A brand that sells toys online wants a radio-controlled stunt buggy for children from eight years. They will drive it on floors, low ramps and dry paths. It should look like a desert racer, with lamps that light. Its selling point is how it moves: forwards, sideways and diagonally, and round on the spot.

It travels as a single parcel, and most returns of such toys are for breakage or a dead drive. It must survive the carrier, and a parent with a screwdriver should be able to change a wheel. It is a middle-priced toy, so cost matters in every piece.

The brand's 2.4 GHz handset and its charger for 7.4 V two-cell lithium packs already exist. The charger's lead ends in an XT30 connector.

The maker is a general toy and appliance firm. It has plastics, metal and wood shops, machining, finishing and electronics lines, and suppliers of castings, rubber, textiles, motors and hardware.

| Need | Target or limit |
|---|---|
| Volume | 100,000 a year |
| Length, width, height | at most 400 × 240 × 180 mm |
| Mass with battery | at most 1.2 kg |
| Driving time per charge | at least 30 min |
| Speed on a hard level floor | at least 5 km/h |
| Ramp | climbs 15° |
| Ground clearance, level floor | at least 18 mm |
| Uneven floor | all wheels touch with one on a 15 mm step |
| Landing flat on its wheels | from 100 mm, repeatedly, without a break |
| Parcel | works after 750 mm drops in its carton |
| Charging | pack fits the XT30 lead |
| Safety | EN 71-1 and EN IEC 62115; battery opened only with a tool |

---

**What the car must withstand**

I size at the mass limit of 1.2 kg, which weighs 11.8 N. A 15° ramp takes 11.8 × sin 15° = 3.1 N. With 5 % rolling drag that makes 3.6 N, or 0.9 N at each of four wheels.

A flat drop of 100 mm brings 1.2 × 9.81 × 0.1 = 1.2 J. The peak force depends on how far the car gives. A 750 mm drop in the carton brings 8.8 J, which the padding must take.

**Moving sideways without steering**

Steering each wheel through a right angle would do it, but needs four more drives. Plain omni-wheels set diagonally at the corners would also do it, but then the car no longer looks like a buggy. I choose mecanum wheels: fixed axles, free rollers at 45°, and a motor for each wheel. Wheels on one diagonal share a hand, so there are two hands of hub.

Each wheel is 84 mm across with nine rollers. Where one roller hands over to the next, 20° from its middle, the radius is 34 cos 20° + 16.5 sin 45° sin 20° + 6.2 × 0.97 = 41.96 mm, so the wheel runs practically round. Six such rollers would dip by about 0.9 mm and rattle.

The axle housing reaches 20 mm below the axle, which leaves 22 mm of clearance. A 70 mm wheel would leave 15 mm and miss the target.

A roller is a PP core with a TPE tread moulded over it, turning on a 2 mm steel pin. The pins press into the inner hub, so they stand by themselves while the rollers go on. Flared pockets in the outer hub then find their free ends, and three screws close the wheel.

**Motor and gears**

The motor is a bought 130-size brushed type: 14,000 rpm free and 4.3 mN·m stalled at 7.4 V. The ramp needs 0.9 N × 42 mm = 38 mN·m at a wheel. Two 3:1 stages at 80 % efficiency would give 4.3 × 9 × 0.8 = 31 mN·m, which is too little. Three stages (10:30, 10:28 and 12:30) give 21:1. At 73 % that is about 65 mN·m stalled and 667 rpm free.

The motor lies parallel to the wheel shaft, 32.1 mm from it, so the shaft can have bushes 44 mm apart. The gears alternate between acetal and PA6, so that unlike plastics mesh.

As a roller turns past the floor, its contact wanders up to 16.5 cos 45° = 11.7 mm from the wheel's middle. At worst a landing at 120 N per wheel bends the 4 mm shaft with 120 × (28.7 + 11.7) = 4,850 N·mm, or about 770 MPa. Soft steel would yield, so the shaft is headed from 23MnB4, and must be hardened to class 10.9 (940 MPa). Its life under repeated landings is still to be tested. Its 7 mm hexagon, formed in the same piece, drives the wheel, and one M3 screw holds the wheel on.

**Keeping four wheels on the floor**

A mecanum car with one wheel in the air pulls off course. A rigid chassis fails on the 15 mm step. Four sprung arms would work, but each would have to carry a motor and gearbox, or a jointed shaft.

Instead the whole front axle unit rocks 6° each way on a lengthwise 4 × 68 mm steel pin. Over the 168 mm track that is 168 × sin 6° = 17.6 mm. Two light springs centre it and moulded pads stop it. The rear unit uses the same two housing mouldings, turned round and screwed to the tub. The price of this layout is that nothing springs a flat landing.

**Chassis and battery**

Between the two housings there is 121 mm of length, and an ABS box 120 mm long fills it. Above the axles it becomes a shallow tray with a hollow backbone over each. The pivot's bearings are half-slots, some open upward and some downward, so the mould needs no slide there. A finger on the deck keeps the pin in.

The pack is two 18500 cells, 7.4 V and 1,200 mAh. The bay is 70 mm wide. The 54 mm pack leaves room beside it for the 10.2 mm XT30 connector, which 65 mm cells would not. Foam squeezed by 1.3 mm stops the pack rattling in the parcel. The door's screw is necked and stays on the door.

**A body that can be knocked**

The cage is solid ABS rod, 3.5 to 4 mm thick: two moulded sides, with a top and a tail frame cemented between them on pegs. Welded steel tube would be stronger, but needs a jig and many welds per car.

The side panels, roof and bonnet are 0.6 mm painted aluminium, pressed to shape. A 1.2 mm ABS skin would be lighter (1.3 against 1.6 kg/m²), but a knock dents aluminium where it may crack ABS. In return, the cut edges could cut a child. So each blank goes flat through a brushing machine, which deburrs its outline and holes and rounds them to about 0.2 mm on both sides, before it is pressed and painted. That adds a finishing step.

The front bumper is PA6, because it takes the head-on knocks. The rear one is PP. Each has a tongue held between the halves of an axle housing.

**Processes at 100,000 a year**

This volume pays for injection moulds. Walls are mostly 1.2 to 1.6 mm, with about 0.6 to 1° of draft, and screw bosses lie along the draw or on a slide. The panels are blanked, brushed at their edges and pressed, so each is shaped to form in one direction. Pins are cut wire.

**Wiring**

One board carries the radio, the controller and four motor bridges, and lights the lamps' four LEDs. The brand must still say whether its handset suits this radio and can command sideways driving. With all motors stalled the car draws about 4 A, or 4.6 A on a full pack at 8.4 V, within the 5 A slide switch. The supply, motor and lamp sockets are of three different series. A motor plugged into the lamp outlet would overload its small transistor, so that socket is too small for a motor's plug.

Motor leads pass through 10 mm holes in the tray, with slack at the rocking axle. The lamps' lead unplugs on the deck, and a loop under the bonnet lets the body be lifted to reach it.

**Assembly and service**

1. Build each axle unit in its lower housing, close it, and add its bumper.
2. Fit the rear unit to the tub, then the front unit with its springs and pin.
3. Fit the switch and board, and plug in the leads.
4. Screw on the deck with its seats.
5. Fit the finished body with four screws from below.
6. Mount the wheels, the pack and the door.

A wheel comes off with one screw. A motor needs its axle housing opened.

**Check against the brief**

| Target | Verdict |
|---|---|
| Size | Met: 357 × 211 × 157 mm (limit 400 × 240 × 180) |
| Mass | To be weighed: about 1.1 kg, of which 1,082 g is the drawn pieces and the rest wires, board parts and paint; 100 g is left for the cushioning |
| Driving time | Met by calculation: 8.9 Wh / 13 W = 41 min (30 needed) |
| Speed | Met by calculation: 6.5 km/h at 25 mN·m per wheel (5 needed), about 10.5 km/h free |
| Ramp | Torque met for short climbs only: 38 mN·m needed, 65 at stall but 25 rated; how long the motors can hold 38 has to be worked out, and grip to be tested |
| Clearance | Met: 22 mm under the axle housings (18 needed) |
| Uneven floor | Not surely met: 17.6 mm between the wheels' middles, but 15.1 mm when both wheels stand on their rollers' inner ends, and 0.1 mm less gap at a stop costs 0.8 mm; the stops need more gap |
| Landing | Missed: 7 mm of give needed, treads only 3.4 mm thick; to be tested once cushioned |
| Parcel | Not shown: padding for 8.8 J has to be designed, then tested in its carton |
| Charging | Met: XT30 on the pack, which comes out to charge |
| Safety | Battery door met, as a screw holds it shut; panel edges are rounded, but their sharpness and the rest are to be tested |
| Cost at 100,000 a year | Not costed: pieces, moulds and labour must be priced before release |

Landing is the weakest point. I estimate that the tub yields at about 240 N per axle. To stay under that, the car must stop over 2 × 1.2 J / 480 N = 5 mm, yet the treads are only 3.4 mm thick. The tub's own flex would have to supply the rest, and I can't count on that. If the tub yields a quarter sooner than I estimate, the car needs 2 × 1.2 J / 360 N = 6.7 mm. Each axle unit must be cushioned from the tub, with at least 7 mm of give by 180 N, and the front one must rock a little over 6° each way. The tub must stand higher for that, within the 23 mm of height left, and the rocking stops must move with the cushion, or they would strike the tub after 2 mm.

Other weak points:
- In a rollover the light bar touches first, and it stands on two small screws. Whether they hold must be worked out before release.
- The shafts have no seals, so grit can reach the bushes. For use on paths, each outer bush needs a seal.
- The four motor sockets are alike. A swap only turns the wrong wheel, and the final drive test shows it.

The model that follows doesn't have the cushioning yet. The car shouldn't be sold until that is made and tested, and the panels' edges have been tested too.

design.py (build123d, millimetres) builds the pieces and their assembly, and ends with product, the parts list, where each made piece names the folder of its shop programs. Its other words: bodies: what moves as one, the first standing still; joins: how the copies of a body hold; joints: a tree, each at 0 in the pose drawn; holds_by: the pair that keeps a setting, or hand, or load; lifted: off the floor for this move; stops: copies that meet at the end of a range; couples: gears, screws, belts and cables; rolls: how it runs on the floor; springs: their two ends; cables: drawn only; order: each copy with the way it comes from, and how far; show: about six seconds of the product at work; along: threaded on before the wire is fixed; yearly: how many are made in a year; spec: the ratings, loads, sizes and flows of such a product; drives: what moves each axis. Part 1 of 3:

FILE: design.py
"""Radio-controlled mecanum stunt buggy. +x forward, +y left, z up; the origin is on the floor midway between the axles."""
from functools import cache
from math import acos, cos, pi, radians, sin, sqrt, tan

from build123d import *


# ---- General
WALL, THIN, COVER, DRAFT = 1.6, 1.4, 1.2, 1  # tub and axle housings; hubs; deck, seats and spare tyre
SLIGHT = tan(radians(0.65))  # a slight draft, as a slope
SHEET, CORNER_R = 0.6, 1.5  # pressed aluminium panels, and their corners
SMALL_PILOT, SMALL_CLEAR, SHEET_CLEAR = 1.7, 2.6, 2.9  # for 2.2 tapping screws
PILOT, CLEAR, BOSS_D, WELL_D = 2.05, 2.9, 5.4, 5.6  # for 2.6 tapping screws
M3, M3_CLEAR = 3, 3.4
SIDES = (1, -1)
UP, DOWN, FORWARD, BACKWARD = (0, 0, 1), (0, 0, -1), (1, 0, 0), (-1, 0, 0)
ADD, CUT, KEEP = Mode.ADD, Mode.SUBTRACT, Mode.INTERSECT

# ---- Wheels, about the wheel's centre with z outward
AXLE_X, WHEEL_Y, WHEEL_R = 107.5, 84, 42
ROLLERS, ROLLER_R, ROLLER_SLANT = 9, 8, 45
ROLLER_ORBIT = WHEEL_R - ROLLER_R
TREAD_END, TREAD_END_R = 16.5, 6.2  # this barrel makes the wheel round from the side
FLANGE_END, FLANGE_R, COLLAR_END, COLLAR_R = 17.7, 5.7, 19, 4.7
CORE_R, CORE_BORE = 4.6, 2.2
CORE_POCKET, CORE_SPOKES, CORE_SPOKE = (1.9, 3.75, 3), 3, 0.8  # both radii and the floor of the pockets in each end
PIN_D, ROLLER_PIN, PIN_GRIP, PIN_BRIDGE = 2, 46, 1.92, (21.8, 23.6)  # the bridge is measured along the pin
HUB_FACE, TOOTH_SEAT, TOOTH_FACE, TOOTH_R, TOOTH_TIP = 20, 19.3, 24, 3.8, 37
VALLEY_ROOT, VALLEY_END, TOOTH_HEEL = (22.4, 13.9), (23.2, 19.8), (35, 8.2)
TOOTH_RECESS = ((26.8, 4.2), (32.2, 11.2), (24.8, 11.6))
TOOTH_RIB, RIB_T = ((19.6, 10.6, 8), (31.6, 17, 13.4)), 1.2  # the lower edge of a rib from the barrel to each pin's seat
DISC_R, DISC_FACE, SPOKES = 25.5, 21.5, 5
DISC_FRONT = ((3.4, 19.4), (5, 19.6), (19.6, 21), (21.2, 21), (21.6, 20.4), (22.4, 20.4), (22.9, DISC_FACE), (24.4, DISC_FACE), (DISC_R, HUB_FACE - 0.6))
DISC_BACK = ((22.2, 18.8), (22.2, 17.9), (19.6, 17.6), (12, 16), (3.3, 16))
SPOKE_WINDOW = ((19.2, 0), (16.6, 6.6), (5.6, 1.7))
SPOKE_GROOVES = ((7, 13.5, -0.55, 0.55, 18.9), (15, 19.5, 0.9, 1.9, 19.9), (15, 19.5, -1.9, -0.9, 19.9))  # from, to, both edges, floor
BARREL_R, HUB_SCREW_R, HUB_SCREWS, HUB_FLOOR, SPIGOT = 23, 19.5, 3, 3, 1.2
HEX_AF, HEX_PLAY = 7, 0.1  # the 7 mm wheel hexagon of small model cars
SOCKET_D, SOCKET_Z, HEX_FLOOR, SOCKET_RIBS = 11.6, (12, 24), 2.2, 6

# ---- Gear trains, about the axle's middle with x toward the bumper
SHIFT, BACKLASH = 0.3, (0.02, 0.08)  # taken off the teeth of the pinions, and of the wheels
STAGES = ((0.5, 10, 30), (0.5, 10, 28), (0.6, 12, 30))  # module and teeth; 21:1
CENTRES = [module * (a + b) / 2 for module, a, b in STAGES]
SECOND_X, FIRST_X, MOTOR_X = -CENTRES[2], -CENTRES[2] - CENTRES[1], -sum(CENTRES)
GEAR_PIN, GEAR_BORE = 43.4, 2.1
OUTPUT_Y, SECOND_Y, FIRST_Y, PINION_Y = (1.5, 6.3), (1.3, 7.6, 11.6), (7.4, 11.9, 15.9, 19.7), (12.5, 17.5)
MOTOR_Y, CAN_D, CAN_FLATS, CAN_LENGTH = 22, 20.1, 15.1, 25  # size 130
CAN_NOSE, CAN_TAIL, MOTOR_SHAFT = (6.15, 1.7), (9.9, 2.3), (-9.4, 28.6)  # size 130
TERMINAL_X, TERMINAL_Y, VENT_Y = 1.5, 23.5, (25.5, 29.5)
SHAFT_D, SHAFT_Y, HEAD_Y, SHAFT_TAP = 4, (OUTPUT_Y[0], WHEEL_Y - SOCKET_Z[0]), 59.3, (7, 9)  # the thread's depth, and the drill's
KNURL_D = 3.5  # its crests, 3.75, pass through the bushes
CLIP_Y, CLIP = 7.3, (3.2, 7, 0.6)  # DIN 6799: groove, outside, thickness
BUSH_D, BUSH_BORE, BUSH_LENGTH, BUSH_FLANGE, BUSH_Y = 6, 4.1, 6, (9, 2.2, 3.7), (8, 52.3)
WASHER_Y, LEAD_IN = 58.4, 0.35

# ---- Axle housing: each hump is (x0, x1, half width, height above, depth below, front radius, rear radius)
HOUSING_END, NOSE_END = 58, 50.5
HUMPS = ((-41.5, 41.5, 22.5, 16, 20, 15, 11), (6, 33.5, 30, 12.5, 17, 11.5, 3), (-30, 11.5, HOUSING_END, 11, 11, 5, 3),
         (MOTOR_X - 13, MOTOR_X + 13, HOUSING_END - 0.5, 13, 13, 11, 11), (30, NOSE_END, 21.5, 12.5, 7, 2.5, 2.5))
SCALLOPS, SCALLOP_R, SCALLOP_Y = ((1, 13.5), (-14, 14), (MOTOR_X, 14.8)), 9, (36, 43, 50)
FIN_Y, FIN_END, FIN_TOP = (37, 47), 29, 12
CASE_SCREWS = ((-13.5, 46.5), (-13.5, -46.5), (-34, 0), (20, 12), (20, -12))
NOSE_SCREWS = ((45, 8.5), (45, -8.5))
TONGUE_T, TONGUE_HALF, TONGUE_REACH = 2.4, 13, 11
PIVOT_Z, PIVOT_D, PIVOT_BORE, ROCK = 67, 4, 4.2, 6
LUG_X, LUG_T, LUG_R, LUG_FOOT, LUG_WEB = (-31.5, 16), 4.4, 5.6, 9.5, (3.6, 5.2)  # two lugs, tied by a web on each side
CROSS_RIB_X = (-32.1, 17.6)  # under the lugs
PADS, PAD_TOP = [(x, s * 15.5) for x in (12, -24) for s in SIDES], 19  # stops in front, feet at the rear
SPRING_Y, SPRING_D, SPRING_WIRE, SPRING_FREE, SPRING_Z = 27, 7, 0.6, 25, (53, 73)
LEAD_Y, LEAD_SLOT = 27, 3.4  # the motor leads are laid into slots that open to the seam
LEDGE, LEDGE_TOP, LEDGE_NOTCHES = (29.5, 37.5, -18, 18), 18.6, (-8, 8)

# ---- Tub, deck and what they hide
TUB_BOTTOM, TUB_CHINE, TRAY_Z, RIM_Z = 31, 39, 63, 69
DECK_TOP = RIM_Z + COVER
TRAY_PLAN = ((141, 21), (117, 39), (60, 52), (-35, 52), (-60, 47), (-112, 38), (-132, 24))
BOX_PLAN = ((60, 52), (-35, 52), (-60, 47))
BODY_SCREWS, BODY_SEAT = [(x, s * y) for x, y in ((18, 46), (-45, 42.5)) for s in SIDES], 66.5
DECK_SCREWS = ((137, 0), (-127.8, 17.5), (-127.8, -17.5))
DECK_TIE, DOOR_TIE = 4, 7  # widths of the ties that join the deck screws' bosses to the rim, and the door screw's to the bay
TUNNEL_HALF, TUNNEL_TOP, TUNNEL_WALL, KNEE_X = 8, 75.8, 1.8, 45.8  # a backbone over each axle, which turns down the box's front wall
REAR_WEB = ((-60, 32), (-60, TUNNEL_TOP), (-49, TUNNEL_TOP), (-8, 56), (-8, 55), (-50.5, 55), (-50.5, 32))
GUSSET = ((59, 50), (73, TRAY_Z - 0.6), (73, TRAY_Z + 1), (59, TRAY_Z + 1))  # under each wall of a backbone, where it leaves the box
BEARING_T, SADDLE, END_PLAY = 4.4, 3.6, 0.3  # the tub bears on top of the pin beside each lug, and a saddle beyond holds it up
BEARING_X = [AXLE_X + x + s * (LUG_T / 2 + END_PLAY) for x, s in zip(LUG_X, (-1, 1))]
PIVOT_X, PIVOT_PIN = sum(BEARING_X) / 2, round(BEARING_X[1] - BEARING_X[0] + 2 * (BEARING_T + SADDLE) - 0.5, 1)
BAY_X, BAY_HALF, BAY_TOP, DOOR_LEDGE, DOOR_SLIDE = (-50, -7), 35, 54.3, 2, 3
DOOR_T, DOOR_TAB_Y, DOOR_TAB_HALF, DOOR_SCREW = 1.4, 18, 4, (-2, 0)
CAPTIVE, DOOR_HOLE, INSERT = (10, 3.5, 2.1), 2.5, (4, 4)  # the door screw's length, thread and neck; the insert's diameter and length
INSERT_TOP = TUB_BOTTOM + WALL - DOOR_T + CAPTIVE[0]
PACK, PACK_Y = (37, 54, 19), -7.5  # two 18500 cells
FOAM, FOAM_T = (24, 30, 3), 4  # the pack squeezes it by a third
INLET_AT, INLET_CUTOUT, GRIP_POSTS = (-42, 28), (7, 11.6), [(x, 28) for x in (-30, -22, -14)]  # the supply lead winds between three posts
XT30, XT30_AT = (5, 10.2, 5.2, 9, 7.4, 5, 2), (-28.5, 28)  # pitch, width, thickness; length of socket, plug, nose and solder cups
SWITCH_AT, SWITCH_PITCH, SWITCH_Z, SWITCH_THROW, TAG_PITCH = (38, -36), 19, 38, 3, 4
BOARD, BOARD_AT, BOARD_HOLES = (40, 70, 1.6), (23, 5, 39), ((-16, -31), (16, 31))
BOARD_RESTS, BOARD_CORNER = ((-15.5, 31), (15.5, -31), (-15.5, -7), (15.5, -7)), 2
VOLTS, STALL_AMPS = 7.4, 1
SOCKETS = {"front left": (15.5, 0), "front right": (15.5, -14), "rear left": (-15.5, 0), "rear right": (-15.5, -14), "lamps": (14.5, 19.5), "supply": (-6.5, -29)}
XH, VH = (2.5, 7.4, 5.8, 7, 9.8), (3.96, 7.9, 8.5, 10.9, 15)  # JST connectors: pitch, length, width, height bare and plugged
PH = (2, 5.9, 4.5, 6, 8)  # JST PH for the lamps' feed: too small to take a motor's XH plug
AERIAL_AT, AERIAL = (-7, 32.5), 31
PICO, PICO_AT = (1.25, 4.25, 3.2, 4, 9), (84, 30)  # PicoBlade: pitch, the plug's width, thickness and length, the socket's length
DECK_SLOT, PIN_STOP = (69, 75, 25.8, 34.2), (1.6, 3.2)  # the lamps' PH plug passes the slot; a finger shuts the pivot pin's trough

# ---- Cabin and engine bay: each mound of the deck is its left outline, its top and the lean of its walls
FRONT_HUMP, DASH, TUNNEL = (((133, 21), (115, 37), (58, 47)), 77.5, 6), (((62.5, 43), (45, 43)), 93, 7), (((50, 6.5), (-26, 6.5)), 79, 8)
BULKHEAD, ENGINE, AIR_BOX = (((-21.5, 45), (-33, 45)), 96, 4), (((-26, 35), (-68, 35)), 92, 5), (((-28, 16), (-68.5, 16)), 101, 5)
RADIATOR, RADIATOR_AT, RADIATOR_SLOPE, RADIATOR_FINS = (((-58, 33), (-108, 32), (-124, 21)), 110, 6), (-92, 0, 94), 16, range(-27, 25, 5)
BINNACLE, BINNACLE_TOP, ENGINE_FINS, BULKHEAD_STUDS = (42, 60, -38, -12), 96.5, range(-56, -34, 4), range(8, 40, 6)
DASH_RIBS, BINNACLE_FIELD, AIR_BOX_VENTS = (50, 53, 56), (47.5, 55, -32, -18), range(-58, -48, 3)
TAIL_HUMP = (((-116, 12.6), (-130.6, 12.6)), 77.5, 3)  # over the end of the rear backbone
SEAT_Y, SEAT_SCREW_X = 25.5, (6, 24)
SEAT_ROWS = ((0, -20, 0, 16.6), (18, -19.4, -4.6, 16.4), (35, -18.6, -7.6, 15.4), (39.5, -18.2, -8.4, 12.6))  # z, back, front, half width
CUSHION, CUSHION_TOP, HEADREST_TOP = (-8, 32, -16, 16), 8.6, 53

# ---- Cage: the nodes of its left side
TUBE_R, STRUT_R, NODE_R, PEG_D, PEG_LENGTH = 2, 1.75, 2.15, 2.5, 2.8
NODES = dict(a_top=(36, 41.5, 127.5), b_top=(-32, 41.5, 126.5), d_top=(-90, 41, 111.8), tail_top=(-129, 40.5, 102), tail_low=(-129.5, 44, 93),
             d_low=(-69, 53.4, 93.5), c_low=(-62, 54.4, 93.5), b_low=(-14, 58, 94), dip=(34.5, 58.5, 76), a_low=(64, 54, 93.5),
             sill_rear=(-45, 54, 56), sill_front=(55, 56, 56), knee=(66, 56, 73),
             brace=(99, 46.5, 94.5), nose_top=(127, 35, 93.5), nose_low=(110, 47, 79), nose_bend=(119, 42.5, 81.5))
RAILS = (("a_low", "a_top", "b_top", "tail_top", "tail_low", "d_low", "b_low", "dip", "a_low", "brace", "nose_top", "nose_bend", "nose_low", "knee"), ("sill_rear", "sill_front", "knee"))
STRUTS = (("b_top", "b_low"), ("b_top", "c_low"), ("d_top", "d_low"), ("brace", "nose_low"), ("knee", "a_low"))
CROSS_BARS = dict(front=(28.5, 38.5, 127.4), rear=(-22, 38.5, 126.7), cowl=(64, 51, 93.5), nose=(127, 32, 93.5), boot=(-108, 37.8, 107.3))
TAIL_BARS = ((-129, 37.5, 102), (-129, 41, 93))
VEE = ((38, 4.5, 125.5), (64, 28, 93.5))
POST_R, LUG_TOP, CAGE_GATE = 1.8, 79, (-25, 54.4, 53.7)
PANEL_BOSS, PANEL_PILOT = 6.5, 5.5  # how deep under a panel screw's head

# ---- Panels
PANEL_SCREWS = ((-103, 51.2, 88.8), (-40, 60.2, 89), (-37.5, 59.2, 56.4), (74.5, 58, 87.8), (55, 59.4, 57.4))  # x, seat, z
PANEL_OUTLINE = ((-113, 94), (-63, 94.7), (-10, 95.5), (34.5, 77.5), (62, 91), (82, 90.5), (74, 78), (56, 49.5), (-47, 47.5), (-63, 54), (-94, 73))
PANEL_WIDTHS = ((-120, 49), (-63, 58.8), (-40, 61.8), (-15, 62.8), (35, 62.8), (60, 61.6), (90, 57.4))
PANEL_PROFILE = ((38, -7.4), (61, 0), (88, 0), (103, -2.2))  # z, and y from the widest line
DOOR_RECESS = ((-14, 61, 65), (22, 61.4, 64.5), (-8, 61.2, 84), (-26, 65.5, 57), (42, 65.5, 58), (44, 65.5, 72), (-18, 65.5, 95), (20, 65.5, 82))
REAR_BLISTER = ((-62, 61.2, 70), (-32, 63.6, 69), (-32, 63.6, 66), (-58, 61.4, 63), (-76, 54, 78), (-22, 60, 78), (-22, 60, 60), (-64, 54, 54))
FRONT_BLISTER = ((68, 62.4, 79), (44, 63.8, 75), (46, 63.6, 70), (80, 57, 86), (36, 61, 80), (42, 60, 62), (66, 58.5, 68))
SHUT_LINES = (((-15, 96), (-19.6, 88), (-22.5, 81), (-21.5, 66), (-18, 61), (-15, 46)), ((34.7, 79), (37.5, 66), (35, 61), (30, 46)))  # x and z of the door's edges
SILL_LINE, BELT_LINE = ((33, 59.4), (-15.5, 59.4)), ((-115, 95.8), (-85, 95.9), (-63, 95.3), (-40, 95.5), (-10, 96), (9, 88.3), (34.5, 78), (60, 90.5), (66, 94))
ROOF_EAVE, ROOF_TOP, ROOF_HALF, ROOF_FRONT, ROOF_REAR = 126, 132.5, 46.5, 41.5, -45.5
ROOF_SCREWS = [(x, s * y) for x, y in ((34.5, 40.5), (-30.5, 40)) for s in SIDES]
ROOF_FIELD, FIELD_H, ROOF_SPINE, SPINE_H = ((7, 24), (0, 29), (-60, 27)), 1.8, ((2, 5), (-60, 7.5)), 1.3
VISOR = ((39.6, 15.5, 132), (52.5, 6, 114.6), (44, 17, 114.6), (39, 21.5, 114.6), (37.5, 19, 131), (36, 15.5, 125))
VISOR_EDGE, VISOR_FIELD = ((8.5, 121), (17, 127)), ((5.6, 123.4), (10, 127.4), (10.6, 130))
# x, then y and z of the middle, the scoop's edge, the ridge, the valley, the wing's crown, its crease and the skirt
BONNET_ROWS = ((62, (0, 96.5), (15, 96.6), (33, 98), (39, 96.9), (50, 97.6), (58.3, 96.8), (62, 86)),
               (88, (0, 99.6), (12, 99.9), (25, 103.2), (32, 100.8), (44, 101.6), (52.5, 99.8), (56, 86)),
               (110, (0, 101.6), (8.5, 101.9), (17, 104.8), (24, 102.8), (38, 104.2), (46.5, 102.4), (50.5, 86)),
               (130, (0, 100.4), (5, 100.7), (10, 103.4), (16, 101.8), (31, 103.4), (39.5, 101.6), (43.5, 86)),
               (156, (0, 92), (2, 92.3), (5, 94), (9, 93), (22, 94), (30, 92.5), (33.5, 86)))
# z, then x and y of the nose's keel, the cheek's inner and outer edge, and its corner
NOSE_ROWS = ((66, (152, 0), (151.6, 12), (149.6, 28), (138, 48)), (89, (147.8, 0), (146.6, 12), (143.6, 28), (134, 48)),
             (97, (144, 0), (142, 12), (137.6, 28), (127.5, 48)), (109, (130, 0), (127.5, 12), (122.5, 28), (112, 48)))
CHEEK_RECESS = ((146.7, 14, 89), (144.5, 26.5, 89), (146.6, 23, 76), (147.8, 16, 76), (152.7, 9, 89.5), (149.5, 32.5, 89.5), (152.3, 28, 69), (155.3, 12, 69))
HEADLAMP_RECESS = ((142.4, 14, 93.2), (138.6, 29, 92.6), (137.4, 27, 95.6), (141.3, 15, 95.8), (148.5, 10, 89.5), (142.5, 34, 89.5), (134.5, 30, 101), (141.5, 11, 100))
BONNET_REAR, BONNET_EDGE, NOSE_EDGE = 67, 89.5, ((0, 79), (7, 78), (13, 72), (26, 72), (33, 82), (35.5, 95))
BONNET_STUDS = ((84, 26.4, 102.6), (89, 24.7, 103.3), (94, 22.9, 103.9), (99, 21.1, 104.3), (104, 19.2, 104.7))
BONNET_SPINE, GRILLE_AT = ((64, 0), (76, 0), (88, 0), (101, 0)), (148, 0, 89)
GRILLE_RIBS = (((2.3, 4.5), (2, 0), (1.8, -6), (1.6, -14)), ((7.2, 4), (6.4, 0), (5.6, -6), (4.8, -14)))  # across the nose, and up it
MIDDLE_SCREWS, CORNER_SCREW = ((109, 0, 100.7), (130, 0, 99.2)), (75, 51, 98.2)
BONNET_SCREWS = (*MIDDLE_SCREWS, *((CORNER_SCREW[0], s * CORNER_SCREW[1], CORNER_SCREW[2]) for s in SIDES))

# ---- Lamps, spare tyre, bumpers
LAMP_Y, LAMP_Z, LAMP_SEAM, LAMP_FACE, LAMP_R, LENS_R = (-30, -10, 10, 30), 147, 24, 28.7, 9.6, 7.5
LENS_FLAT, STRIP_CORNER, STRIP_LEAD_Y = 7.6, 3, (1.4, -1.4)
LAMP_FEET, FOOT_T = ((31.3, 21), (31.3, -21)), 3
STRIP, STRIP_X, STRIP_SCREW_Y, LAMP_BACK = (70, 8, 1), 20, (20, -20), 17.5
LAMP_LEAD, LEAD_HOLE, GROMMET = (19.8, 10), 6, (2.4, 7.4, 0.8)  # the lamps' plug passes the hole; bore, flange, its thickness
SPARE_AT, SPARE_TILT, SPARE_R, SPARE_H, SPARE_DISH, SPARE_LUGS = (-68.5, 0, 109.8), 14, 31, 22, 16, 26
SPARE_SEAT = 7  # half the width of the plate under it
BUMPER_FOOT, BUMPER_LEAN, BUMPER_DEPTH, SKID_Y = (164.5, 31), 0.57, 11, 18
BUMPER_PLAN = ((22, 68.5), (48, 71), (55, 73.5), (58, 69.5), (45.5, 31), (37, 30))
BUMPER_BOW = ((22, 60.8, 68.2, -7, 6), (45, 62.6, 70.4, -BUMPER_DEPTH, 3))  # the top rail sweeps forward: y, its bottom and top, its back and front
BUMPER_WINDOW = ((21, 60), (44.5, 62), (35, 38), (21, 38))
SKID_Z, SKID_FACE, BUMPER_SLOT, MOUNT = (29.8, 74.5), ((193.5, 71), (195.5, 58.5), (177.3, 30)), (-15, 15, 55, 60.5), (-21.5, 21.5, 35, 54.5)
MOUNT_X, MOUNT_WINDOW = AXLE_X + NOSE_END + 0.2, (162.5, 169, -4, 4)
REAR_BUMPER_X, REAR_BUMPER_PLAN = (-149, -155.5), ((41, 74), (55.5, 82), (58.5, 80.5), (57.5, 56), (52, 53), (30, 55.5))
REAR_WINDOW, OVERRIDER_Y, OVERRIDER_TOP = ((42, 60), (42, 68), (53, 74), (52.5, 59)), 32, 80
REAR_PLATE, PLATE_T = ((-21.5, 35), (21.5, 35), (24.6, 56), (-24.6, 56)), 3.4


# ---- Features that many pieces share
def both_sides(half):
    """A whole outline from its left half."""
    return [*half, *((x, -y) for x, y in reversed(half) if y)]


def left_and_right(half):
    """The same for an outline across the car."""
    return [*half, *((-y, z) for y, z in reversed(half) if y)]


def rectangle(x0, x1, y0, y1):
    return [(x0, y0), (x1, y0), (x1, y1), (x0, y1)]


def shrunk(points, by):
    """The outline moved inward, with mitred corners."""
    ring = [Vector(p) for p in points]
    way = 1 if sum(a.cross(b).Z for a, b in zip(ring, ring[1:] + ring[:1])) > 0 else -1
    normals = [Vector(0, 0, way).cross(b - a).normalized() for a, b in zip(ring, ring[1:] + ring[:1])]
    return [tuple(p + (m + n) * (by / (1 + m.dot(n))))[:2] for p, m, n in zip(ring, normals[-1:] + normals, normals)]


def outline(points, plane=Plane.XY, radius=0):
    with BuildSketch(plane) as sketch:
        add(Face(Wire.make_polygon(points)))
        if radius:
            fillet(sketch.vertices(), radius)
    return sketch.sketch


def faceted(*loops):
    """A ruled loft with flat faces through outlines whose edges are parallel."""
    sides = [(a[k - 1], a[k], b[k], b[k - 1]) for a, b in zip(loops, loops[1:]) for k in range(len(a))]
    return Solid(Shell([Face(Wire.make_polygon(p)) for p in (loops[0], loops[-1], *sides)])).fix()


def hull(points):
    with BuildPart() as solid:
        ConvexPolyhedron(points)
    return solid.part


def pad(points, z0, z1, taper=DRAFT, plane=Plane.XY):
    """The outline at z0, extruded to z1 with draft; it grows if taper is negative."""
    end = shrunk(points, abs(z1 - z0) * tan(radians(taper)))
    return faceted(*([plane.from_local_coords((*p, z)) for p in loop] for loop, z in ((points, z0), (end, z1))))


def block(x0, x1, y0, y1, z0, z1, taper=DRAFT):
    return pad(rectangle(x0, x1, y0, y1), z0, z1, taper)


def post(at, d, z0, z1, taper=DRAFT, plane=Plane.XY):
    """A round boss or hole of diameter d at z0, narrowing toward z1; it widens if taper is negative."""
    base = Plane(plane.from_local_coords((*at[:2], z0)), z_dir=plane.z_dir * (1 if z1 > z0 else -1))
    length = abs(z1 - z0)
    return Solid.make_cone(d / 2, d / 2 - length * tan(radians(taper)), length, base) if taper else Solid.make_cylinder(d / 2, length, base)


def hole(at, d, z0, z1, plane=Plane.XY):
    return post(at, d, z0, z1, 0, plane)


def pilot(at, d, z0, z1, plane=Plane.XY):
    """A screw's pilot hole from z0, with a lead-in and draft."""
    way = 1 if z1 > z0 else -1
    return [post(at, d + 0.08, z0 - way * 0.2, z1, 0.65, plane), post(at, d + 1, z0 - way * 0.2, z0 + way * 0.4, 45, plane)]


def turned(profile):
    """A body of revolution about z from (radius, z) corners."""
    return Solid.revolve(Face(Wire.make_polygon([(r, 0, z) for r, z in profile])), 360, Axis.Z)


def tube(a, b, r=TUBE_R, short=0.4):
    a, b = Vector(a), Vector(b)
    way = (b - a).normalized()
    return Solid.make_cylinder(r, (b - a).length - 2 * short, Plane(a + way * short, z_dir=way))


def node(at, r=NODE_R):
    return Solid.make_sphere(r, Plane(at, x_dir=(0.6, 0.8, 0), z_dir=(0.8, -0.6, 0.3)))


def ring_of(count, *shapes):
    return [shape.rotate(Axis.Z, 360 * k / count) for k in range(count) for shape in shapes]


def flat(lists):
    return [item for items in lists for item in items]


def mirrored(part, about):
    with BuildPart() as other:
        mirror(part, about)
    return other.part


ACROSS = Plane((0, 0, 0), x_dir=(0, 0, 1), z_dir=(0, 1, 0))  # sketched in (z, x), extruded along y
ALONG = Plane.YZ  # sketched in (y, z), extruded along x


# ---- Wheels
def roller_place(k, hand):
    """The middle of roller k in its wheel, with z along its pin."""
    return Rot(0, 0, 360 * k / ROLLERS) * Pos(ROLLER_ORBIT, 0, 0) * Rot(-hand * ROLLER_SLANT, 0, 0)


ROLLER_PLANE = Plane(roller_place(0, 1))


def core_pockets():
    # Between the sleeve round the pin and the tube under the tread, in one end
    inner, outer, floor = CORE_POCKET
    lean = (COLLAR_END + 1 - floor) * tan(radians(0.55))
    with BuildPart() as pockets:
        add(turned([(inner + lean, floor), (outer - lean, floor), (outer, COLLAR_END + 1), (inner, COLLAR_END + 1)]))
        add(ring_of(CORE_SPOKES, block(1, CORE_R, -CORE_SPOKE / 2, CORE_SPOKE / 2, COLLAR_END + 1.5, floor - 1, -0.55)), mode=CUT)
    return pockets.solids()


def make_roller_core():
    half = [(CORE_BORE / 2, COLLAR_END - 0.3), (CORE_BORE / 2 + 0.3, COLLAR_END), (COLLAR_R - 0.3, COLLAR_END - 0.05), (COLLAR_R, COLLAR_END - 0.35),
            (COLLAR_R, FLANGE_END), (FLANGE_R - 0.4, FLANGE_END - 0.05), (FLANGE_R, FLANGE_END - 0.45), (FLANGE_R, TREAD_END), (CORE_R, TREAD_END)]
    with BuildPart() as core:
        revolve(outline(half + [(r, -z) for r, z in reversed(half)], Plane.XZ), Axis.Z)
        add([pocket.rotate(Axis.X, turn) for pocket in core_pockets() for turn in (0, 180)], mode=CUT)
    return core.part


def make_roller_tread():
    with BuildPart() as tread:
        with BuildSketch(Plane.XZ):
            with BuildLine():
                ThreePointArc((TREAD_END_R, TREAD_END), (ROLLER_R, 0), (TREAD_END_R, -TREAD_END))
                Polyline((TREAD_END_R, -TREAD_END), (CORE_R, -TREAD_END), (CORE_R, TREAD_END), (TREAD_END_R, TREAD_END))
            make_face()
        revolve(axis=Axis.Z)
    return tread.part


def wire_pin(d, length):
    with BuildPart() as pin:
        Cylinder(d / 2, length)
        chamfer(pin.edges().filter_by(GeomType.CIRCLE), 0.2)
    return pin.part


def make_roller_pin():
    return wire_pin(PIN_D, ROLLER_PIN)


def next_tooth(point, step=1):
    return Vector(point).rotate(Axis.Z, step * 360 / ROLLERS)


@cache
def hub_form(depth):
    """All that lies this far under the hub's folded face: nine flats with a valley between each two."""
    root = Vector(*VALLEY_ROOT, HUB_FACE)
    drop = VALLEY_END[1] - VALLEY_ROOT[1]
    rays = [next_tooth((*TOOTH_HEEL, HUB_FACE)) - root, Vector(*VALLEY_END, HUB_FACE - drop) - root]
    corners = [root + ray * (1 if depth else 2.6) + Vector(out, 0, 0) for ray in (Vector(), *rays) for out in (0, 36)]
    with BuildPart() as valley:
        ConvexPolyhedron([p + Vector(-0.8 * depth, 0, rise - depth * sqrt(2)) for p in corners for rise in (0, 30)])
    with BuildPart() as form:
        add(turned([(0, -6), (TOOTH_TIP + 10, -6), (TOOTH_TIP + 10, HUB_FACE - 10 - depth * sqrt(2)), (TOOTH_TIP - depth * 0.4, HUB_FACE - depth), (0, HUB_FACE - depth)]))
        add(ring_of(ROLLERS, valley.part), mode=CUT)
    return form.part


def tooth_boss():
    """The round seat for a roller pin's end, blended up into the folded face."""
    with BuildPart() as blend:
        with BuildSketch(Plane.XY.offset(HUB_FACE + 1)):
            with Locations((ROLLER_ORBIT, 15)):
                SlotCenterToCenter(2.4, 2 * TOOTH_R + 0.6, rotation=90)
        extrude(amount=-12, taper=DRAFT)
        add(pad(rectangle(-9, 9, -20, 0.6), TOOTH_SEAT + 0.05, 32, 0, ROLLER_PLANE), mode=KEEP)
        add(hole((0, 0), 2 * TOOTH_R, TOOTH_SEAT, TOOTH_FACE - 0.5, ROLLER_PLANE))
    return blend.part


def pin_pocket():
    """In the outer hub: open toward the inner one, with a flared mouth that finds the pin's free end."""
    half, end = PIN_D / 2 + 0.05, ROLLER_PIN / 2 + 0.15
    corners = [(-half, TOOTH_SEAT - 2), (-half, end), (half - 0.15, end), (half + 7.6, end - 7.55)]
    width = lambda y, z: half - 0.01 + (y + half + end - z) / sqrt(2) * SLIGHT
    slot = faceted(*([ROLLER_PLANE.from_local_coords((s * width(y, z), y, z)) for y, z in corners] for s in SIDES))
    mouth = hull([ROLLER_PLANE.from_local_coords((s * (0.8 + (y - half) * 0.28), y, z)) for y in (half, 6) for z in (TOOTH_SEAT - 2, end + half - 0.2 - y) for s in SIDES])
    return [slot, mouth]


def pin_window(grow=0):
    # The bridge over a pin's end is moulded through a small window in the inner hub's tooth
    half = PIN_GRIP / 2
    (_, y0, z0), (_, y1, z1) = (ROLLER_PLANE.from_local_coords((0, half + grow, z - grow)) for z in PIN_BRIDGE)
    return pad([(y0, z0), (y1 + grow, z1 + grow), (y1 + grow + 0.2, z1 + 6), (y0 - 0.2, z0 + 7)], ROLLER_ORBIT - half - grow, ROLLER_ORBIT + half + grow, 0, ALONG)


def pin_socket():
    # In the inner hub the pin is pressed in along its axis, between two cheeks and under the bridge, until it meets the floor
    half, end, bridge = PIN_GRIP / 2, ROLLER_PIN / 2, PIN_BRIDGE[0]
    corners = [(-half, TOOTH_SEAT - 2), (-half, end), (0.2, end), (half, bridge), (half + 5, bridge - 4.8)]
    slot = faceted(*([ROLLER_PLANE.from_local_coords((s * half, y, z)) for y, z in corners] for s in SIDES))
    lead_in = hull([ROLLER_PLANE.from_local_coords((s * (half + flare), y, TOOTH_SEAT + 0.3 - flare)) for flare in (-0.1, 0.5) for y in (-half - flare, 5) for s in SIDES])
    return [slot, lead_in, pin_window()]


def rib(a, b, top):
    """A drafted rib from the height top to its free edge between two points."""
    across = (Vector(b) - Vector(a)).cross(Vector(UP)).normalized()
    return hull([Vector(x, y, z) + across * (s * (RIB_T / 2 + (z - edge) * SLIGHT)) for x, y, edge in (a, b) for z in (edge, top) for s in SIDES])


@cache
def hub_shell():
    """Folded face, ribbed teeth and barrel, alike on both hubs."""
    tooth = [next_tooth(VALLEY_END, -1), Vector(TOOTH_HEEL), Vector(ROLLER_ORBIT + 2.8, 12.6), Vector(ROLLER_ORBIT + 2.5, 17), Vector(ROLLER_ORBIT - 1, 19.3)]
    star = [tuple(next_tooth(p, k))[:2] for k in range(ROLLERS) for p in tooth]
    with BuildPart() as hub:
        extrude(outline(star, Plane.XY.offset(5)), HUB_FACE)
        add(hub_form(THIN), mode=CUT)
        add(ring_of(ROLLERS, tooth_boss(), rib(*TOOTH_RIB, HUB_FACE - 1)))
        add(hub_form(0), mode=KEEP)
        add(post((0, 0), 2 * BARREL_R - 2, 0, HUB_FACE - THIN, 0), mode=CUT)
        add(turned([(BARREL_R - 0.2, 0), (BARREL_R + 0.05, HUB_FACE - 1), (BARREL_R - 1.45, HUB_FACE - 1), (BARREL_R - 1.2, 0)]))
        add(ring_of(ROLLERS, pad(TOOTH_RECESS, HUB_FACE + 0.1, HUB_FACE - 0.4, 20)), mode=CUT)
    return hub.part


HUB_SCREW_AT = [tuple(Vector(HUB_SCREW_R, 0).rotate(Axis.Z, 360 * k / HUB_SCREWS))[:2] for k in range(HUB_SCREWS)]


def spoke_window():
    with BuildPart() as window:
        add(pad(both_sides(SPOKE_WINDOW), DISC_FACE + 1, 13, 3))
        add(faceted(*([(x, y, z) for x, z in ((13, 10), (13, 17.3), (21, 21), (21, 10))] for y in (-9, 9))), mode=CUT)
    return window.part


@cache
def make_outer_hub_a():
    with BuildPart() as hub:
        add(hub_shell())
        add(ring_of(ROLLERS, *pin_pocket()), mode=CUT)
        add([hole((0, 0), 2 * 22.6, HUB_FACE - 0.8, HUB_FACE + 1), hole((0, 0), 40, 17, HUB_FACE)], mode=CUT)
        revolve(outline(DISC_FRONT + DISC_BACK, Plane.XZ), Axis.Z)
        add(ring_of(SPOKES, spoke_window()), mode=CUT)
        add(ring_of(SPOKES, *(block(*plan, DISC_FACE + 1, floor).rotate(Axis.Z, 180 / SPOKES) for *plan, floor in SPOKE_GROOVES)), mode=CUT)
        add([post(at, BOSS_D - 0.4, -SPIGOT, 18.2, -0.6) for at in HUB_SCREW_AT])
        add(flat(pilot(at, PILOT, -SPIGOT, 12) for at in HUB_SCREW_AT), mode=CUT)
    return hub.part


def make_outer_hub_b():
    return mirrored(make_outer_hub_a(), Plane.XZ)


def hexagon(across_flats):
    return [tuple(Vector(across_flats / sqrt(3), 0).rotate(Axis.Z, 60 * k))[:2] for k in range(6)]


@cache
def make_inner_hub_a():
    floor, mouth = SOCKET_Z
    with BuildPart() as hub:
        add(hub_shell())
        add(ring_of(ROLLERS, *pin_socket()), mode=CUT)
        add([post((0, 0), SOCKET_D, HUB_FACE - 1, floor - HEX_FLOOR), post((0, 0), SOCKET_D, HUB_FACE - 1, mouth)])
        add(ring_of(SOCKET_RIBS, rib((HEX_AF / 2, 0, floor - HEX_FLOOR + 0.4), (BARREL_R - 0.9, 0, floor + 1), HUB_FACE - 1)))
        add([post(at, WELL_D + 2.4, 0, HUB_FACE - 1, -DRAFT) for at in HUB_SCREW_AT])
        add([pad(hexagon(HEX_AF + HEX_PLAY), floor, mouth + 1, -0.5), post((0, 0), 9.4, mouth + 0.1, mouth - 1.2, 40), hole((0, 0), M3_CLEAR, 0, floor + 1)], mode=CUT)
        for at in HUB_SCREW_AT:
            add([post(at, WELL_D, HUB_FLOOR, HUB_FACE + 1, -DRAFT), hole(at, CLEAR, -1, HUB_FLOOR + 1), post(at, BOSS_D - 0.25, SPIGOT, -1, -5)], mode=CUT)
    return hub.part


def make_inner_hub_b():
    return mirrored(make_inner_hub_a(), Plane.XZ)


# ---- Drive parts; each has z outward along its axis, measured from the car's middle for the gears and the wheel shaft
def gear_outline(module, teeth, z):
    """Involute teeth of 20 degrees. Pinions are shifted out and have a tooth on x; wheels are shifted in and have a gap there."""
    shift, start, thinner = (SHIFT, 0, BACKLASH[0]) if teeth < 17 else (-SHIFT, 0.5, BACKLASH[1])
    pitch, pressure = module * teeth / 2, radians(20)
    base, tip, root = pitch * cos(pressure), pitch + module * (1 + shift), pitch - module * (1.25 - shift)
    involute = lambda angle: tan(angle) - angle
    half = lambda r: (module * (pi / 2 + 2 * shift * tan(pressure)) - thinner) / (2 * pitch) + involute(pressure) - involute(acos(min(base / r, 1)))
    at = lambda k, r, side: (r * cos(a := 2 * pi * (k + start) / teeth + side * half(r)), r * sin(a))
    low = max(base, root)
    flank = (low, low + (tip - low) * 0.4, tip)
    edges = []
    for k in range(teeth):
        edges += [Edge.make_three_point_arc(*(at(k, r, side) for r in flank)) for side in SIDES]
        edges += [Edge.make_line(at(k, tip, -1), at(k, tip, 1)), Edge.make_line(at(k, root, 1), at(k + 1, root, -1))]
        edges += [Edge.make_line(at(k, root, side), at(k, low, side)) for side in SIDES if low > root]
    return Face(Wire(edges)).moved(Pos(0, 0, z))


def teeth_between(stage, wheel, z0, z1):
    """The pinion (0) or the wheel (1) of a stage."""
    module, *teeth = STAGES[stage]
    return Solid.extrude(gear_outline(module, teeth[wheel], z0), (0, 0, z1 - z0))


def bore(d, z0, z1):
    """With a lead-in at both ends."""
    return turned([(0, z0 - 1), (d / 2 + 0.3, z0 - 1), (d / 2 + 0.3, z0), (d / 2, z0 + 0.3), (d / 2, z1 - 0.3), (d / 2 + 0.3, z1), (d / 2 + 0.3, z1 + 1), (0, z1 + 1)])


def web_recess(inner, outer, face, depth):
    way = 1 if depth > 0 else -1
    return turned([(inner, face - way * 0.1), (outer, face - way * 0.1), (outer - 0.1, face + depth), (inner + 0.1, face + depth)])


def make_pinion():
    with BuildPart() as pinion:
        add(teeth_between(0, 0, *PINION_Y))
        add(bore(PIN_D - 0.05, *PINION_Y), mode=CUT)
    return pinion.part


def make_first_gear():
    start, step, face, end = FIRST_Y
    with BuildPart() as gear:
        add([teeth_between(1, 0, start, step), teeth_between(0, 1, step, face), post((0, 0), 4.6, face, end)])
        add([web_recess(2.4, 5.4, face, -2), bore(GEAR_BORE, start, end)], mode=CUT)
    return gear.part


def make_second_gear():
    start, step, face = SECOND_Y
    with BuildPart() as gear:
        add([teeth_between(2, 0, start, step), teeth_between(1, 1, step, face)])
        add([web_recess(2.4, 4.9, face, -2), bore(GEAR_BORE, start, face)], mode=CUT)
    return gear.part


def make_output_gear():
    with BuildPart() as gear:
        add(teeth_between(2, 1, *OUTPUT_Y))
        add([web_recess(3.8, 6.4, OUTPUT_Y[0], 1.5), web_recess(3.8, 6.4, OUTPUT_Y[1], -1.5), bore(KNURL_D - 0.09, *OUTPUT_Y)], mode=CUT)
    return gear.part


def make_gear_pin():
    return wire_pin(PIN_D, GEAR_PIN)


def make_pivot_pin():
    return wire_pin(PIVOT_D, PIVOT_PIN)


def shaft_profile():
    """From its inner end to the underside of its head: the knurled seat of the output gear, a cone, and the journal."""
    seat, r, start, step = KNURL_D / 2, SHAFT_D / 2, SHAFT_Y[0], OUTPUT_Y[1]
    return [(0, start), (seat - 0.3, start), (seat, start + 0.3), (seat, step - 0.25), (r, step + 0.05), (r, HEAD_Y - 0.15), (r + 0.15, HEAD_Y)]


def make_wheel_shaft():
    """Headed in one piece with the hexagon that carries the wheel, and tapped for the wheel's screw."""
    end, (groove, _, clip) = SHAFT_Y[1], CLIP
    with BuildPart() as shaft:
        add(pad(hexagon(HEX_AF), HEAD_Y, end, 0))
        add(post((0, 0), HEX_AF - 0.4, end, HEAD_Y, -45), mode=KEEP)
        add(turned([*shaft_profile(), (0, HEAD_Y)]))
        add(turned(rectangle(groove / 2, SHAFT_D, CLIP_Y - 0.03, CLIP_Y + clip + 0.02)), mode=CUT)
        thread, drill = (end - depth for depth in SHAFT_TAP)
        add(turned([(0, end), (M3 / 2 + 0.3, end), (M3 / 2, end - 0.3), (M3 / 2, thread), (1.25, thread), (1.25, drill), (0, drill - 0.75)]), mode=CUT)
    return shaft.part


def make_clip():
    groove, outside, thickness = CLIP
    with BuildPart() as clip:
        add(turned(rectangle(groove / 2, outside / 2, 0, thickness)))
        add(pad([(0, 1.3), (1, 1.3), (4, 2.2), (4, -2.2), (1, -1.3), (0, -1.3)], -1, 1, 0), mode=CUT)
    return clip.part


def make_bush():
    d, start, end = BUSH_FLANGE
    with BuildPart() as bush:
        add([hole((0, 0), BUSH_D, 0, BUSH_LENGTH), hole((0, 0), d, start, end)])
        add(bore(BUSH_BORE, 0, BUSH_LENGTH), mode=CUT)
    return bush.part


def can_outline(play=0):
    with BuildSketch() as can:
        Circle(CAN_D / 2 + play)
        Rectangle(CAN_D + 2, CAN_FLATS + 2 * play, mode=KEEP)
    return can.sketch


def make_motor():
    """Size 130 can with its end cap and two solder tags; y is up."""
    with BuildPart() as motor:
        extrude(can_outline(), CAN_LENGTH)
        add([hole((0, 0), CAN_NOSE[0], -CAN_NOSE[1], 0), hole((0, 0), CAN_TAIL[0], CAN_LENGTH, CAN_LENGTH + CAN_TAIL[1])])
        add([block(s * TERMINAL_X - 0.8, s * TERMINAL_X + 0.8, CAN_FLATS / 2 - 0.1, CAN_FLATS / 2 + 2, TERMINAL_Y, TERMINAL_Y + 0.4, 0) for s in SIDES])
        add([hole((0, 0), PIN_D + 0.06, *MOTOR_SHAFT), hole((0, 0), 13, 2.8, 20.2)], mode=CUT)
    return motor.part


def make_motor_rotor():
    with BuildPart() as rotor:
        add([hole((0, 0), PIN_D, *MOTOR_SHAFT), hole((0, 0), 12.4, 3, 20)])
    return rotor.part


def make_thrust_washer():
    with BuildPart() as washer:
        add(turned(rectangle(4.3 / 2, 9 / 2, 0, 0.8)))
    return washer.part


def make_spring():
    with BuildPart() as spring:
        add(turned(rectangle(SPRING_D / 2 - SPRING_WIRE, SPRING_D / 2, 0, SPRING_Z[1] - SPRING_Z[0])))
    return spring.part


def cross_recess(d, top):
    return [block(-a * d, a * d, -b * d, b * d, top + 0.17 * d, top - 0.43 * d, 4) for a, b in ((0.5, 0.14), (0.14, 0.5))]


def make_screw(d, length):
    """Pan-head tapping screw with a cross recess."""
    with BuildPart() as screw:
        add(turned([(0, -length), (0.09 * d, -length), (d / 2, 0.8 * d - length), (d / 2, 0), (0.95 * d, 0), (0.95 * d, 0.48 * d), (0.64 * d, 0.83 * d), (0, 0.83 * d)]))
        add(cross_recess(d, 0.83 * d), mode=CUT)
    return screw.part


def make_machine_screw(length, thread=None, neck=None):
    """M3 with a pan head to ISO 7045; a captive one is necked between its thread and its head."""
    shank = [(M3 / 2, thread - length), (neck / 2, thread - length), (neck / 2, 0)] if neck else [(M3 / 2, 0)]
    with BuildPart() as screw:
        add(turned([(0, -length), (1.15, -length), (M3 / 2, 0.36 - length), *shank, (2.8, 0), (2.8, 1.08), (1.6, 2.4), (0, 2.4)]))
        add(cross_recess(M3, 2.4), mode=CUT)
    return screw.part


def make_insert():
    d, length = INSERT
    with BuildPart() as insert:
        add(turned(rectangle(M3 / 2, d / 2, -length, 0)))
    return insert.part


# ---- Axle housings. Each half is drawn with its seam at z = 0 and its back upward
def hump(x0, x1, y0, y1, height, front, rear, foot=-3):
    """A rounded side profile, carried across from y0 to y1, with draft on all its walls."""
    lean = tan(radians(DRAFT))
    with BuildPart() as part:
        with BuildSketch(Plane.XZ) as profile:
            add(Face(Wire.make_polygon([(x0 + foot * lean, foot), (x1 - foot * lean, foot), (x1 - height * lean, height), (x0 + height * lean, height)])))
            for end, radius in ((-1, front), (0, rear)):
                fillet(profile.vertices().filter_by(lambda v: abs(v.Y - height) < 1e-6).sort_by(Axis.X)[end], radius)
        extrude(amount=WHEEL_Y, both=True)
        add(block(x0 - 5, x1 + 5, y0 + foot * lean, y1 - foot * lean, foot, height + 1), mode=KEEP)
    return part.part


@cache
def housing_form(upper, depth):
    with BuildPart() as form:
        for x0, x1, half, above, below, front, rear in HUMPS:
            add(hump(x0 + depth, x1 - depth, depth - half, half - depth, (above if upper else below) - depth, front - depth, rear - depth))
    return form.part


def seam_band(outer, inner, z0, z1):
    """A strip along the seam, between two depths under the skin."""
    with BuildPart() as band:
        for depth, mode, past in ((outer, ADD, 0), (inner, CUT, 1)):
            add([block(x0 + depth, x1 - depth, depth - half, half - depth, z0 - past, z1 + past, 0) for x0, x1, half, *_ in HUMPS], mode=mode)
    return band.part


def shaft_seats():
    return [hole((0, 0), BUSH_D + 0.04, s * 5, s * (HOUSING_END + 2), ACROSS) for s in SIDES]


def seat_mouth(x, width, y0, y1):
    """The lead-in of a seat, where it opens to the seam."""
    return faceted(*([(x + s * (width / 2 + LEAD_IN - z), y, z) for s, z in ((-1, -0.1), (1, -0.1), (1, 2 * LEAD_IN), (-1, 2 * LEAD_IN))] for y in (y0, y1)))


def housing_rib(x0, x1, y0, y1, edge=0):
    """Its free edge is chamfered, to guide flanges, hubs and cans in between the ribs."""
    plan = rectangle(x0, x1, y0, y1)
    return faceted(*([(*p, z) for p in shrunk(plan, inset)] for z, inset in ((edge, 0.25), (edge + 0.6, 0), (21, (edge - 20.4) * tan(radians(0.6))))))


def tongue_slot():
    return block(NOSE_END - TONGUE_REACH - 0.5, NOSE_END + 2, -TONGUE_HALF - 0.3, TONGUE_HALF + 0.3, -2, TONGUE_T)

def housing_half(upper):
    inner, outer, tail = BUSH_Y[0] + BUSH_FLANGE[2] + 0.1, BUSH_Y[1] + BUSH_FLANGE[1] - 0.15, MOTOR_Y + CAN_LENGTH + 0.2
    ribs = [(-32.5, 17.6 if upper else 11, -0.9, 0.9)]
    for x0, x1, y0, y1 in ((FIRST_X - 4.5, FIRST_X + 4.5, FIRST_Y[0] - 1.6, FIRST_Y[0] - 0.3), (SECOND_X + 1.5, 6.6, inner, inner + 1.5), (-6.6, -5.4, inner + 1, MOTOR_Y - 1), (5.3, 6.5, inner + 1, MOTOR_Y - 1),
                           (-47, 11, MOTOR_Y - 2, MOTOR_Y), (FIRST_X + 0.5, SECOND_X + 2.5, MOTOR_Y - 0.1, MOTOR_Y + 1.4), (-8, 11, outer - 1.3, outer), (-12.5, 11, 44, 45.2),
                           (-47, -20, 33, 34.2), (-47, -20, 40, 41.2), (-47, -14.5, tail, tail + 1.3)):
        ribs += [(x0, x1, y0, y1), (x0, x1, -y1, -y0)]
    with BuildPart() as inside:
        add([housing_rib(*rib) for rib in ribs])
        if upper:
            add([housing_rib(x - 0.7, x + 0.7, -21.6, 21.6, 6) for x in CROSS_RIB_X])
            add([post(at, BOSS_D - 0.4, 0, 21, -DRAFT) for at in CASE_SCREWS + NOSE_SCREWS] + [post(at, BOSS_D - 0.4, 10, 21, -DRAFT) for at in PADS])
        else:
            add([post(at, WELL_D + 2.4, 0, 21, -DRAFT) for at in CASE_SCREWS + NOSE_SCREWS])
        add(housing_form(upper, WALL / 2), mode=KEEP)
    with BuildPart() as half:
        add(housing_form(upper, 0))
        for side in SIDES:
            add([hump(x - r, x + r, side * y - 0.9, side * y + 0.9, r, min(SCALLOP_R + r - 11, r - 1), min(SCALLOP_R + r - 11, r - 1))
                 for (x, r) in SCALLOPS[2:] for y in SCALLOP_Y])
            add([hump(x - SCALLOP_R, x + SCALLOP_R, side * y - 0.8, side * y + 0.8, top, SCALLOP_R - 1, SCALLOP_R - 1) for (x, top) in SCALLOPS[:2] for y in SCALLOP_Y])
            add([hump(8, FIN_END, side * y - 1.1, side * y + 1.1, FIN_TOP if upper else 6, 5.5, 1) for y in FIN_Y])
            add(block(8, FIN_END - 0.5, *sorted((side * 28, side * (FIN_Y[1] + 0.5))), -1, THIN))
        if upper:
            add(ledge())
        add(housing_form(upper, WALL), mode=CUT)
        split(bisect_by=Plane.XY)
        add(inside.part)
        if upper:
            add(seam_band(0.93, WALL + 0.1, -1, 1.2), mode=CUT)
            add([post(at, 6, PAD_TOP, 15, -DRAFT) for at in PADS] + [post((0, s * SPRING_Y), 5.2, 10, 14, 8) for s in SIDES])
            add([pivot_lug(x) for x in LUG_X] + [block(*LUG_X, *sorted(s * y for y in LUG_WEB), 14.8, PIVOT_Z - WHEEL_R + 1.5, 0.6) for s in SIDES])
            add([tongue_slot(), *flat(pilot(at, PILOT, 0, 9) for at in CASE_SCREWS), *flat(pilot(at, PILOT, TONGUE_T, 10.4) for at in NOSE_SCREWS)], mode=CUT)
            add(flat(pilot(at, PILOT, PAD_TOP, 11.5) for at in PADS), mode=CUT)
            add(lead_slots() + [block(MOTOR_X - 2.8, MOTOR_X + 2.8, *sorted((s * 30, s * 43)), 0, 10.4) for s in SIDES], mode=CUT)
        else:
            add(seam_band(1, WALL - 0.02, -1, 0.2))
            add(block(NOSE_END - 3, NOSE_END + 1, -TONGUE_HALF - 0.3, TONGUE_HALF + 0.3, -2, 0, 0), mode=CUT)
            add(flat((post(at, WELL_D, WALL, 22, -DRAFT), hole(at, CLEAR, -1, 3)) for at in CASE_SCREWS + NOSE_SCREWS), mode=CUT)
            add([block(MOTOR_X - 4, MOTOR_X + 4, s * y - 1, s * y + 1, 9, 15) for y in VENT_Y for s in SIDES], mode=CUT)  # air comes in under the motors, and leaves with their leads
        add(shaft_seats(), mode=CUT)
        add([hole((0, x), PIN_D + 0.04, -GEAR_PIN / 2 - 0.3, GEAR_PIN / 2 + 0.3, ACROSS) for x in (FIRST_X, SECOND_X)], mode=CUT)
        add([seat_mouth(x, PIN_D, -GEAR_PIN / 2 - 0.3, GEAR_PIN / 2 + 0.3) for x in (FIRST_X, SECOND_X)], mode=CUT)
        for side in SIDES:
            add([seat_mouth(0, BUSH_D, side * 5, side * (HOUSING_END - WALL - 0.3)), seat_mouth(MOTOR_X, CAN_D + 0.1, side * (MOTOR_Y + 2), side * (MOTOR_Y + 22))], mode=CUT)
            add([seat_mouth(MOTOR_X, CAN_NOSE[0] + 0.1, side * 18, side * 24), seat_mouth(MOTOR_X, CAN_TAIL[0] + 0.1, side * 45, side * 50)], mode=CUT)
            extrude(Plane((MOTOR_X, side * (MOTOR_Y + 2), 0), x_dir=(1, 0, 0), z_dir=(0, side, 0)) * can_outline(0.05), 20, mode=CUT)
            add([hole((0, MOTOR_X), CAN_NOSE[0] + 0.1, side * 18, side * 24, ACROSS), hole((0, MOTOR_X), CAN_TAIL[0] + 0.1, side * 45, side * 50, ACROSS)], mode=CUT)
    return half.part


def lead_slots():
    # A motor goes in with its leads and plug already on
    return [block(MOTOR_X - 15, MOTOR_X + 3, s * LEAD_Y - LEAD_SLOT / 2, s * LEAD_Y + LEAD_SLOT / 2, 15, -1) for s in SIDES]


def ledge():
    """The notched wall that stands on the gearbox's brow."""
    with BuildPart() as wall:
        add(block(*LEDGE, 8, LEDGE_TOP, 2))
        add(block(LEDGE[0] - 1, LEDGE[1] - WALL - 0.2, LEDGE[2] + WALL + 0.2, LEDGE[3] - WALL - 0.2, LEDGE_TOP + 1, 7), mode=CUT)
        add([block(LEDGE[1] - 3, LEDGE[1] + 1, y - 3, y + 3, LEDGE_TOP + 1, LEDGE_TOP - 1.4, 3) for y in LEDGE_NOTCHES], mode=CUT)
    return wall.part


def pivot_lug(x):
    rise, foot = PIVOT_Z - WHEEL_R, 14.8
    with BuildPart() as lug:
        with BuildSketch(ALONG.offset(x)) as profile:
            add(Face(Wire.make_polygon(left_and_right([(LUG_R - 0.3, rise + LUG_R), (LUG_R + 0.6, rise - 4), (LUG_FOOT, foot + 1.5), (LUG_FOOT + 0.1, foot)]))))
            fillet(profile.vertices().group_by(Axis.Y)[-1], LUG_R - 0.6)
        extrude(amount=LUG_T, both=True)
        add(block(x - LUG_T / 2 - 0.1, x + LUG_T / 2 + 0.1, -12, 12, foot, rise + LUG_R + 1, 0.6), mode=KEEP)
        add([hole((0, rise), PIVOT_BORE, x - 5, x + 5, ALONG), post((0, rise), PIVOT_BORE + 1.4, x - LUG_T / 2 - 0.3, x - LUG_T / 2 + 0.5, 45, ALONG)], mode=CUT)
    return lug.part


def make_upper_housing():
    return housing_half(True)


def make_lower_housing():
    return housing_half(False)


# ---- Chassis, drawn in the car's own frame
def axle_place(end):
    """end: 1 in front, -1 at the rear, where the same unit is turned round."""
    return Pos(end * AXLE_X, 0, WHEEL_R) * Rot(0, 0, 90 - 90 * end)


def on_axle(end, points):
    return [(end * (AXLE_X + x), y) for x, y in points]


def on_board(points):
    return [(BOARD_AT[0] + x, BOARD_AT[1] + y) for x, y in points]


SWITCH_SCREWS = [(SWITCH_AT[0] + s * SWITCH_PITCH / 2, SWITCH_AT[1]) for s in SIDES]
LEAD_HOLES = [at for end in SIDES for at in on_axle(end, [(MOTOR_X, s * LEAD_Y) for s in SIDES])]


@cache
def tub_form(depth):
    """The tub's body this far under its skin: a deep box between the axles, and a tray over them."""
    top, lean = RIM_Z + depth, tan(radians(DRAFT))
    box = shrunk(both_sides(BOX_PLAN), depth)
    rows = ((top, -depth * lean), (TUB_CHINE + depth * 0.2, (RIM_Z - TUB_CHINE - depth * 0.2) * lean), (TUB_BOTTOM + depth, 3.6 - depth * 0.6))
    with BuildPart() as form:
        add(faceted(*([(*p, z) for p in shrunk(box, inset)] for z, inset in rows)))
        add(pad(shrunk(both_sides(TRAY_PLAN), depth * (1 - lean)), top, TRAY_Z + depth))
    return form.part


def bay_form(grow):
    # The battery bay and its door's recess, which are open below
    x0, x1 = BAY_X
    return [block(x0 - grow, x1 + grow, -BAY_HALF - grow, BAY_HALF + grow, TUB_BOTTOM - 1 + grow, BAY_TOP + grow),
            block(x0 - DOOR_LEDGE - grow, DOOR_SCREW[0] + 4.5 + DOOR_SLIDE + grow, -BAY_HALF - DOOR_LEDGE - grow, BAY_HALF + DOOR_LEDGE + grow, TUB_BOTTOM - 1 + grow, TUB_BOTTOM + WALL + grow)]


def tub_hollows(grow):
    """What the mould forms from below: the bay, the wells of the body screws, the spring pockets, and a slot in which the loosened screw slides with the door."""
    wells = [post(at, 5.2 + 2 * grow, BODY_SEAT + grow, TUB_BOTTOM - 1 + grow, -0.6) for at in BODY_SCREWS]
    pockets = [post((AXLE_X, s * SPRING_Y), 9.6 + 2 * grow, SPRING_Z[1] + grow, TRAY_Z - 1 + grow, -DRAFT) for s in SIDES]
    x, half = DOOR_SCREW[0], M3_CLEAR / 2 + 0.1 + grow
    slot = block(x - half, x + DOOR_SLIDE + half, -half, half, INSERT_TOP - INSERT[1] - 0.8 + grow, TUB_BOTTOM + 1 + grow, -DRAFT)
    return [*bay_form(grow), *wells, *pockets, slot]


def tab_windows(x0):
    return [block(x0, BAY_X[0] + 1, s * DOOR_TAB_Y - DOOR_TAB_HALF - 0.4, s * DOOR_TAB_Y + DOOR_TAB_HALF + 0.4, TUB_BOTTOM + WALL - 0.2, TUB_BOTTOM + 2 * WALL + 0.3, 0) for s in SIDES]


def across_car(profile, y0, y1, way=1):
    """A side profile carried across the car; its flanks lie at y0 and y1 at the tray, and lean in toward the top (1) or the bottom (-1)."""
    return faceted(*([(x, y + s * way * (z - TRAY_Z) * SLIGHT, z) for x, z in profile] for y, s in ((y0, 1), (y1, -1))))


def tunnels(grow):
    # The hollows of the two backbones, which are open below; the axle housings' lugs stand in them
    top, low, half = TUNNEL_TOP - TUNNEL_WALL, TRAY_Z - 3, TUNNEL_HALF + grow
    front, rear, wall = BEARING_X[1], -BEARING_X[1] - END_PLAY, BOX_PLAN[2][0]
    profiles = ([(KNEE_X - 0.5, TUB_BOTTOM - 3), (KNEE_X, RIM_Z - 3.9), (KNEE_X + 7.4, top), (front, top), (front + 0.15, low), (BOX_PLAN[0][0] + 2, TUB_BOTTOM - 3)],
                [(rear - 0.15, low), (rear, top), (wall - 0.3, top), (wall - 0.1, low)])
    return [across_car(shrunk(profile, -grow), -half, half) for profile in profiles]


def pin_slot(x0, x1, way, grow=0):
    """Half of a bearing: a round-bottomed slot for the pivot pin that is open upward (1) or downward (-1), so that it needs no slide."""
    r = PIVOT_D / 2 + 0.05 + grow
    flanks = pad([(-r, PIVOT_Z), (r, PIVOT_Z), (r + 0.2, PIVOT_Z + way * 12), (-r - 0.2, PIVOT_Z + way * 12)], x0, x1, 0, ALONG)
    return [hole((0, PIVOT_Z), 2 * r, x0, x1, ALONG), flanks]


def saddles(grow=0):
    """The rear one runs on as a trough, through which the pin is pushed in."""
    rear, front = BEARING_X[0] - BEARING_T, BEARING_X[1] + BEARING_T
    return pin_slot(KNEE_X - 4, rear + 0.05, 1, grow) + pin_slot(front - 0.05, front + SADDLE, 1, grow)


def bearing_arches(grow=0):
    rear, front = BEARING_X
    return pin_slot(rear - BEARING_T - 0.05, rear + 1, -1, grow) + pin_slot(front - 1, front + BEARING_T + 0.05, -1, grow)
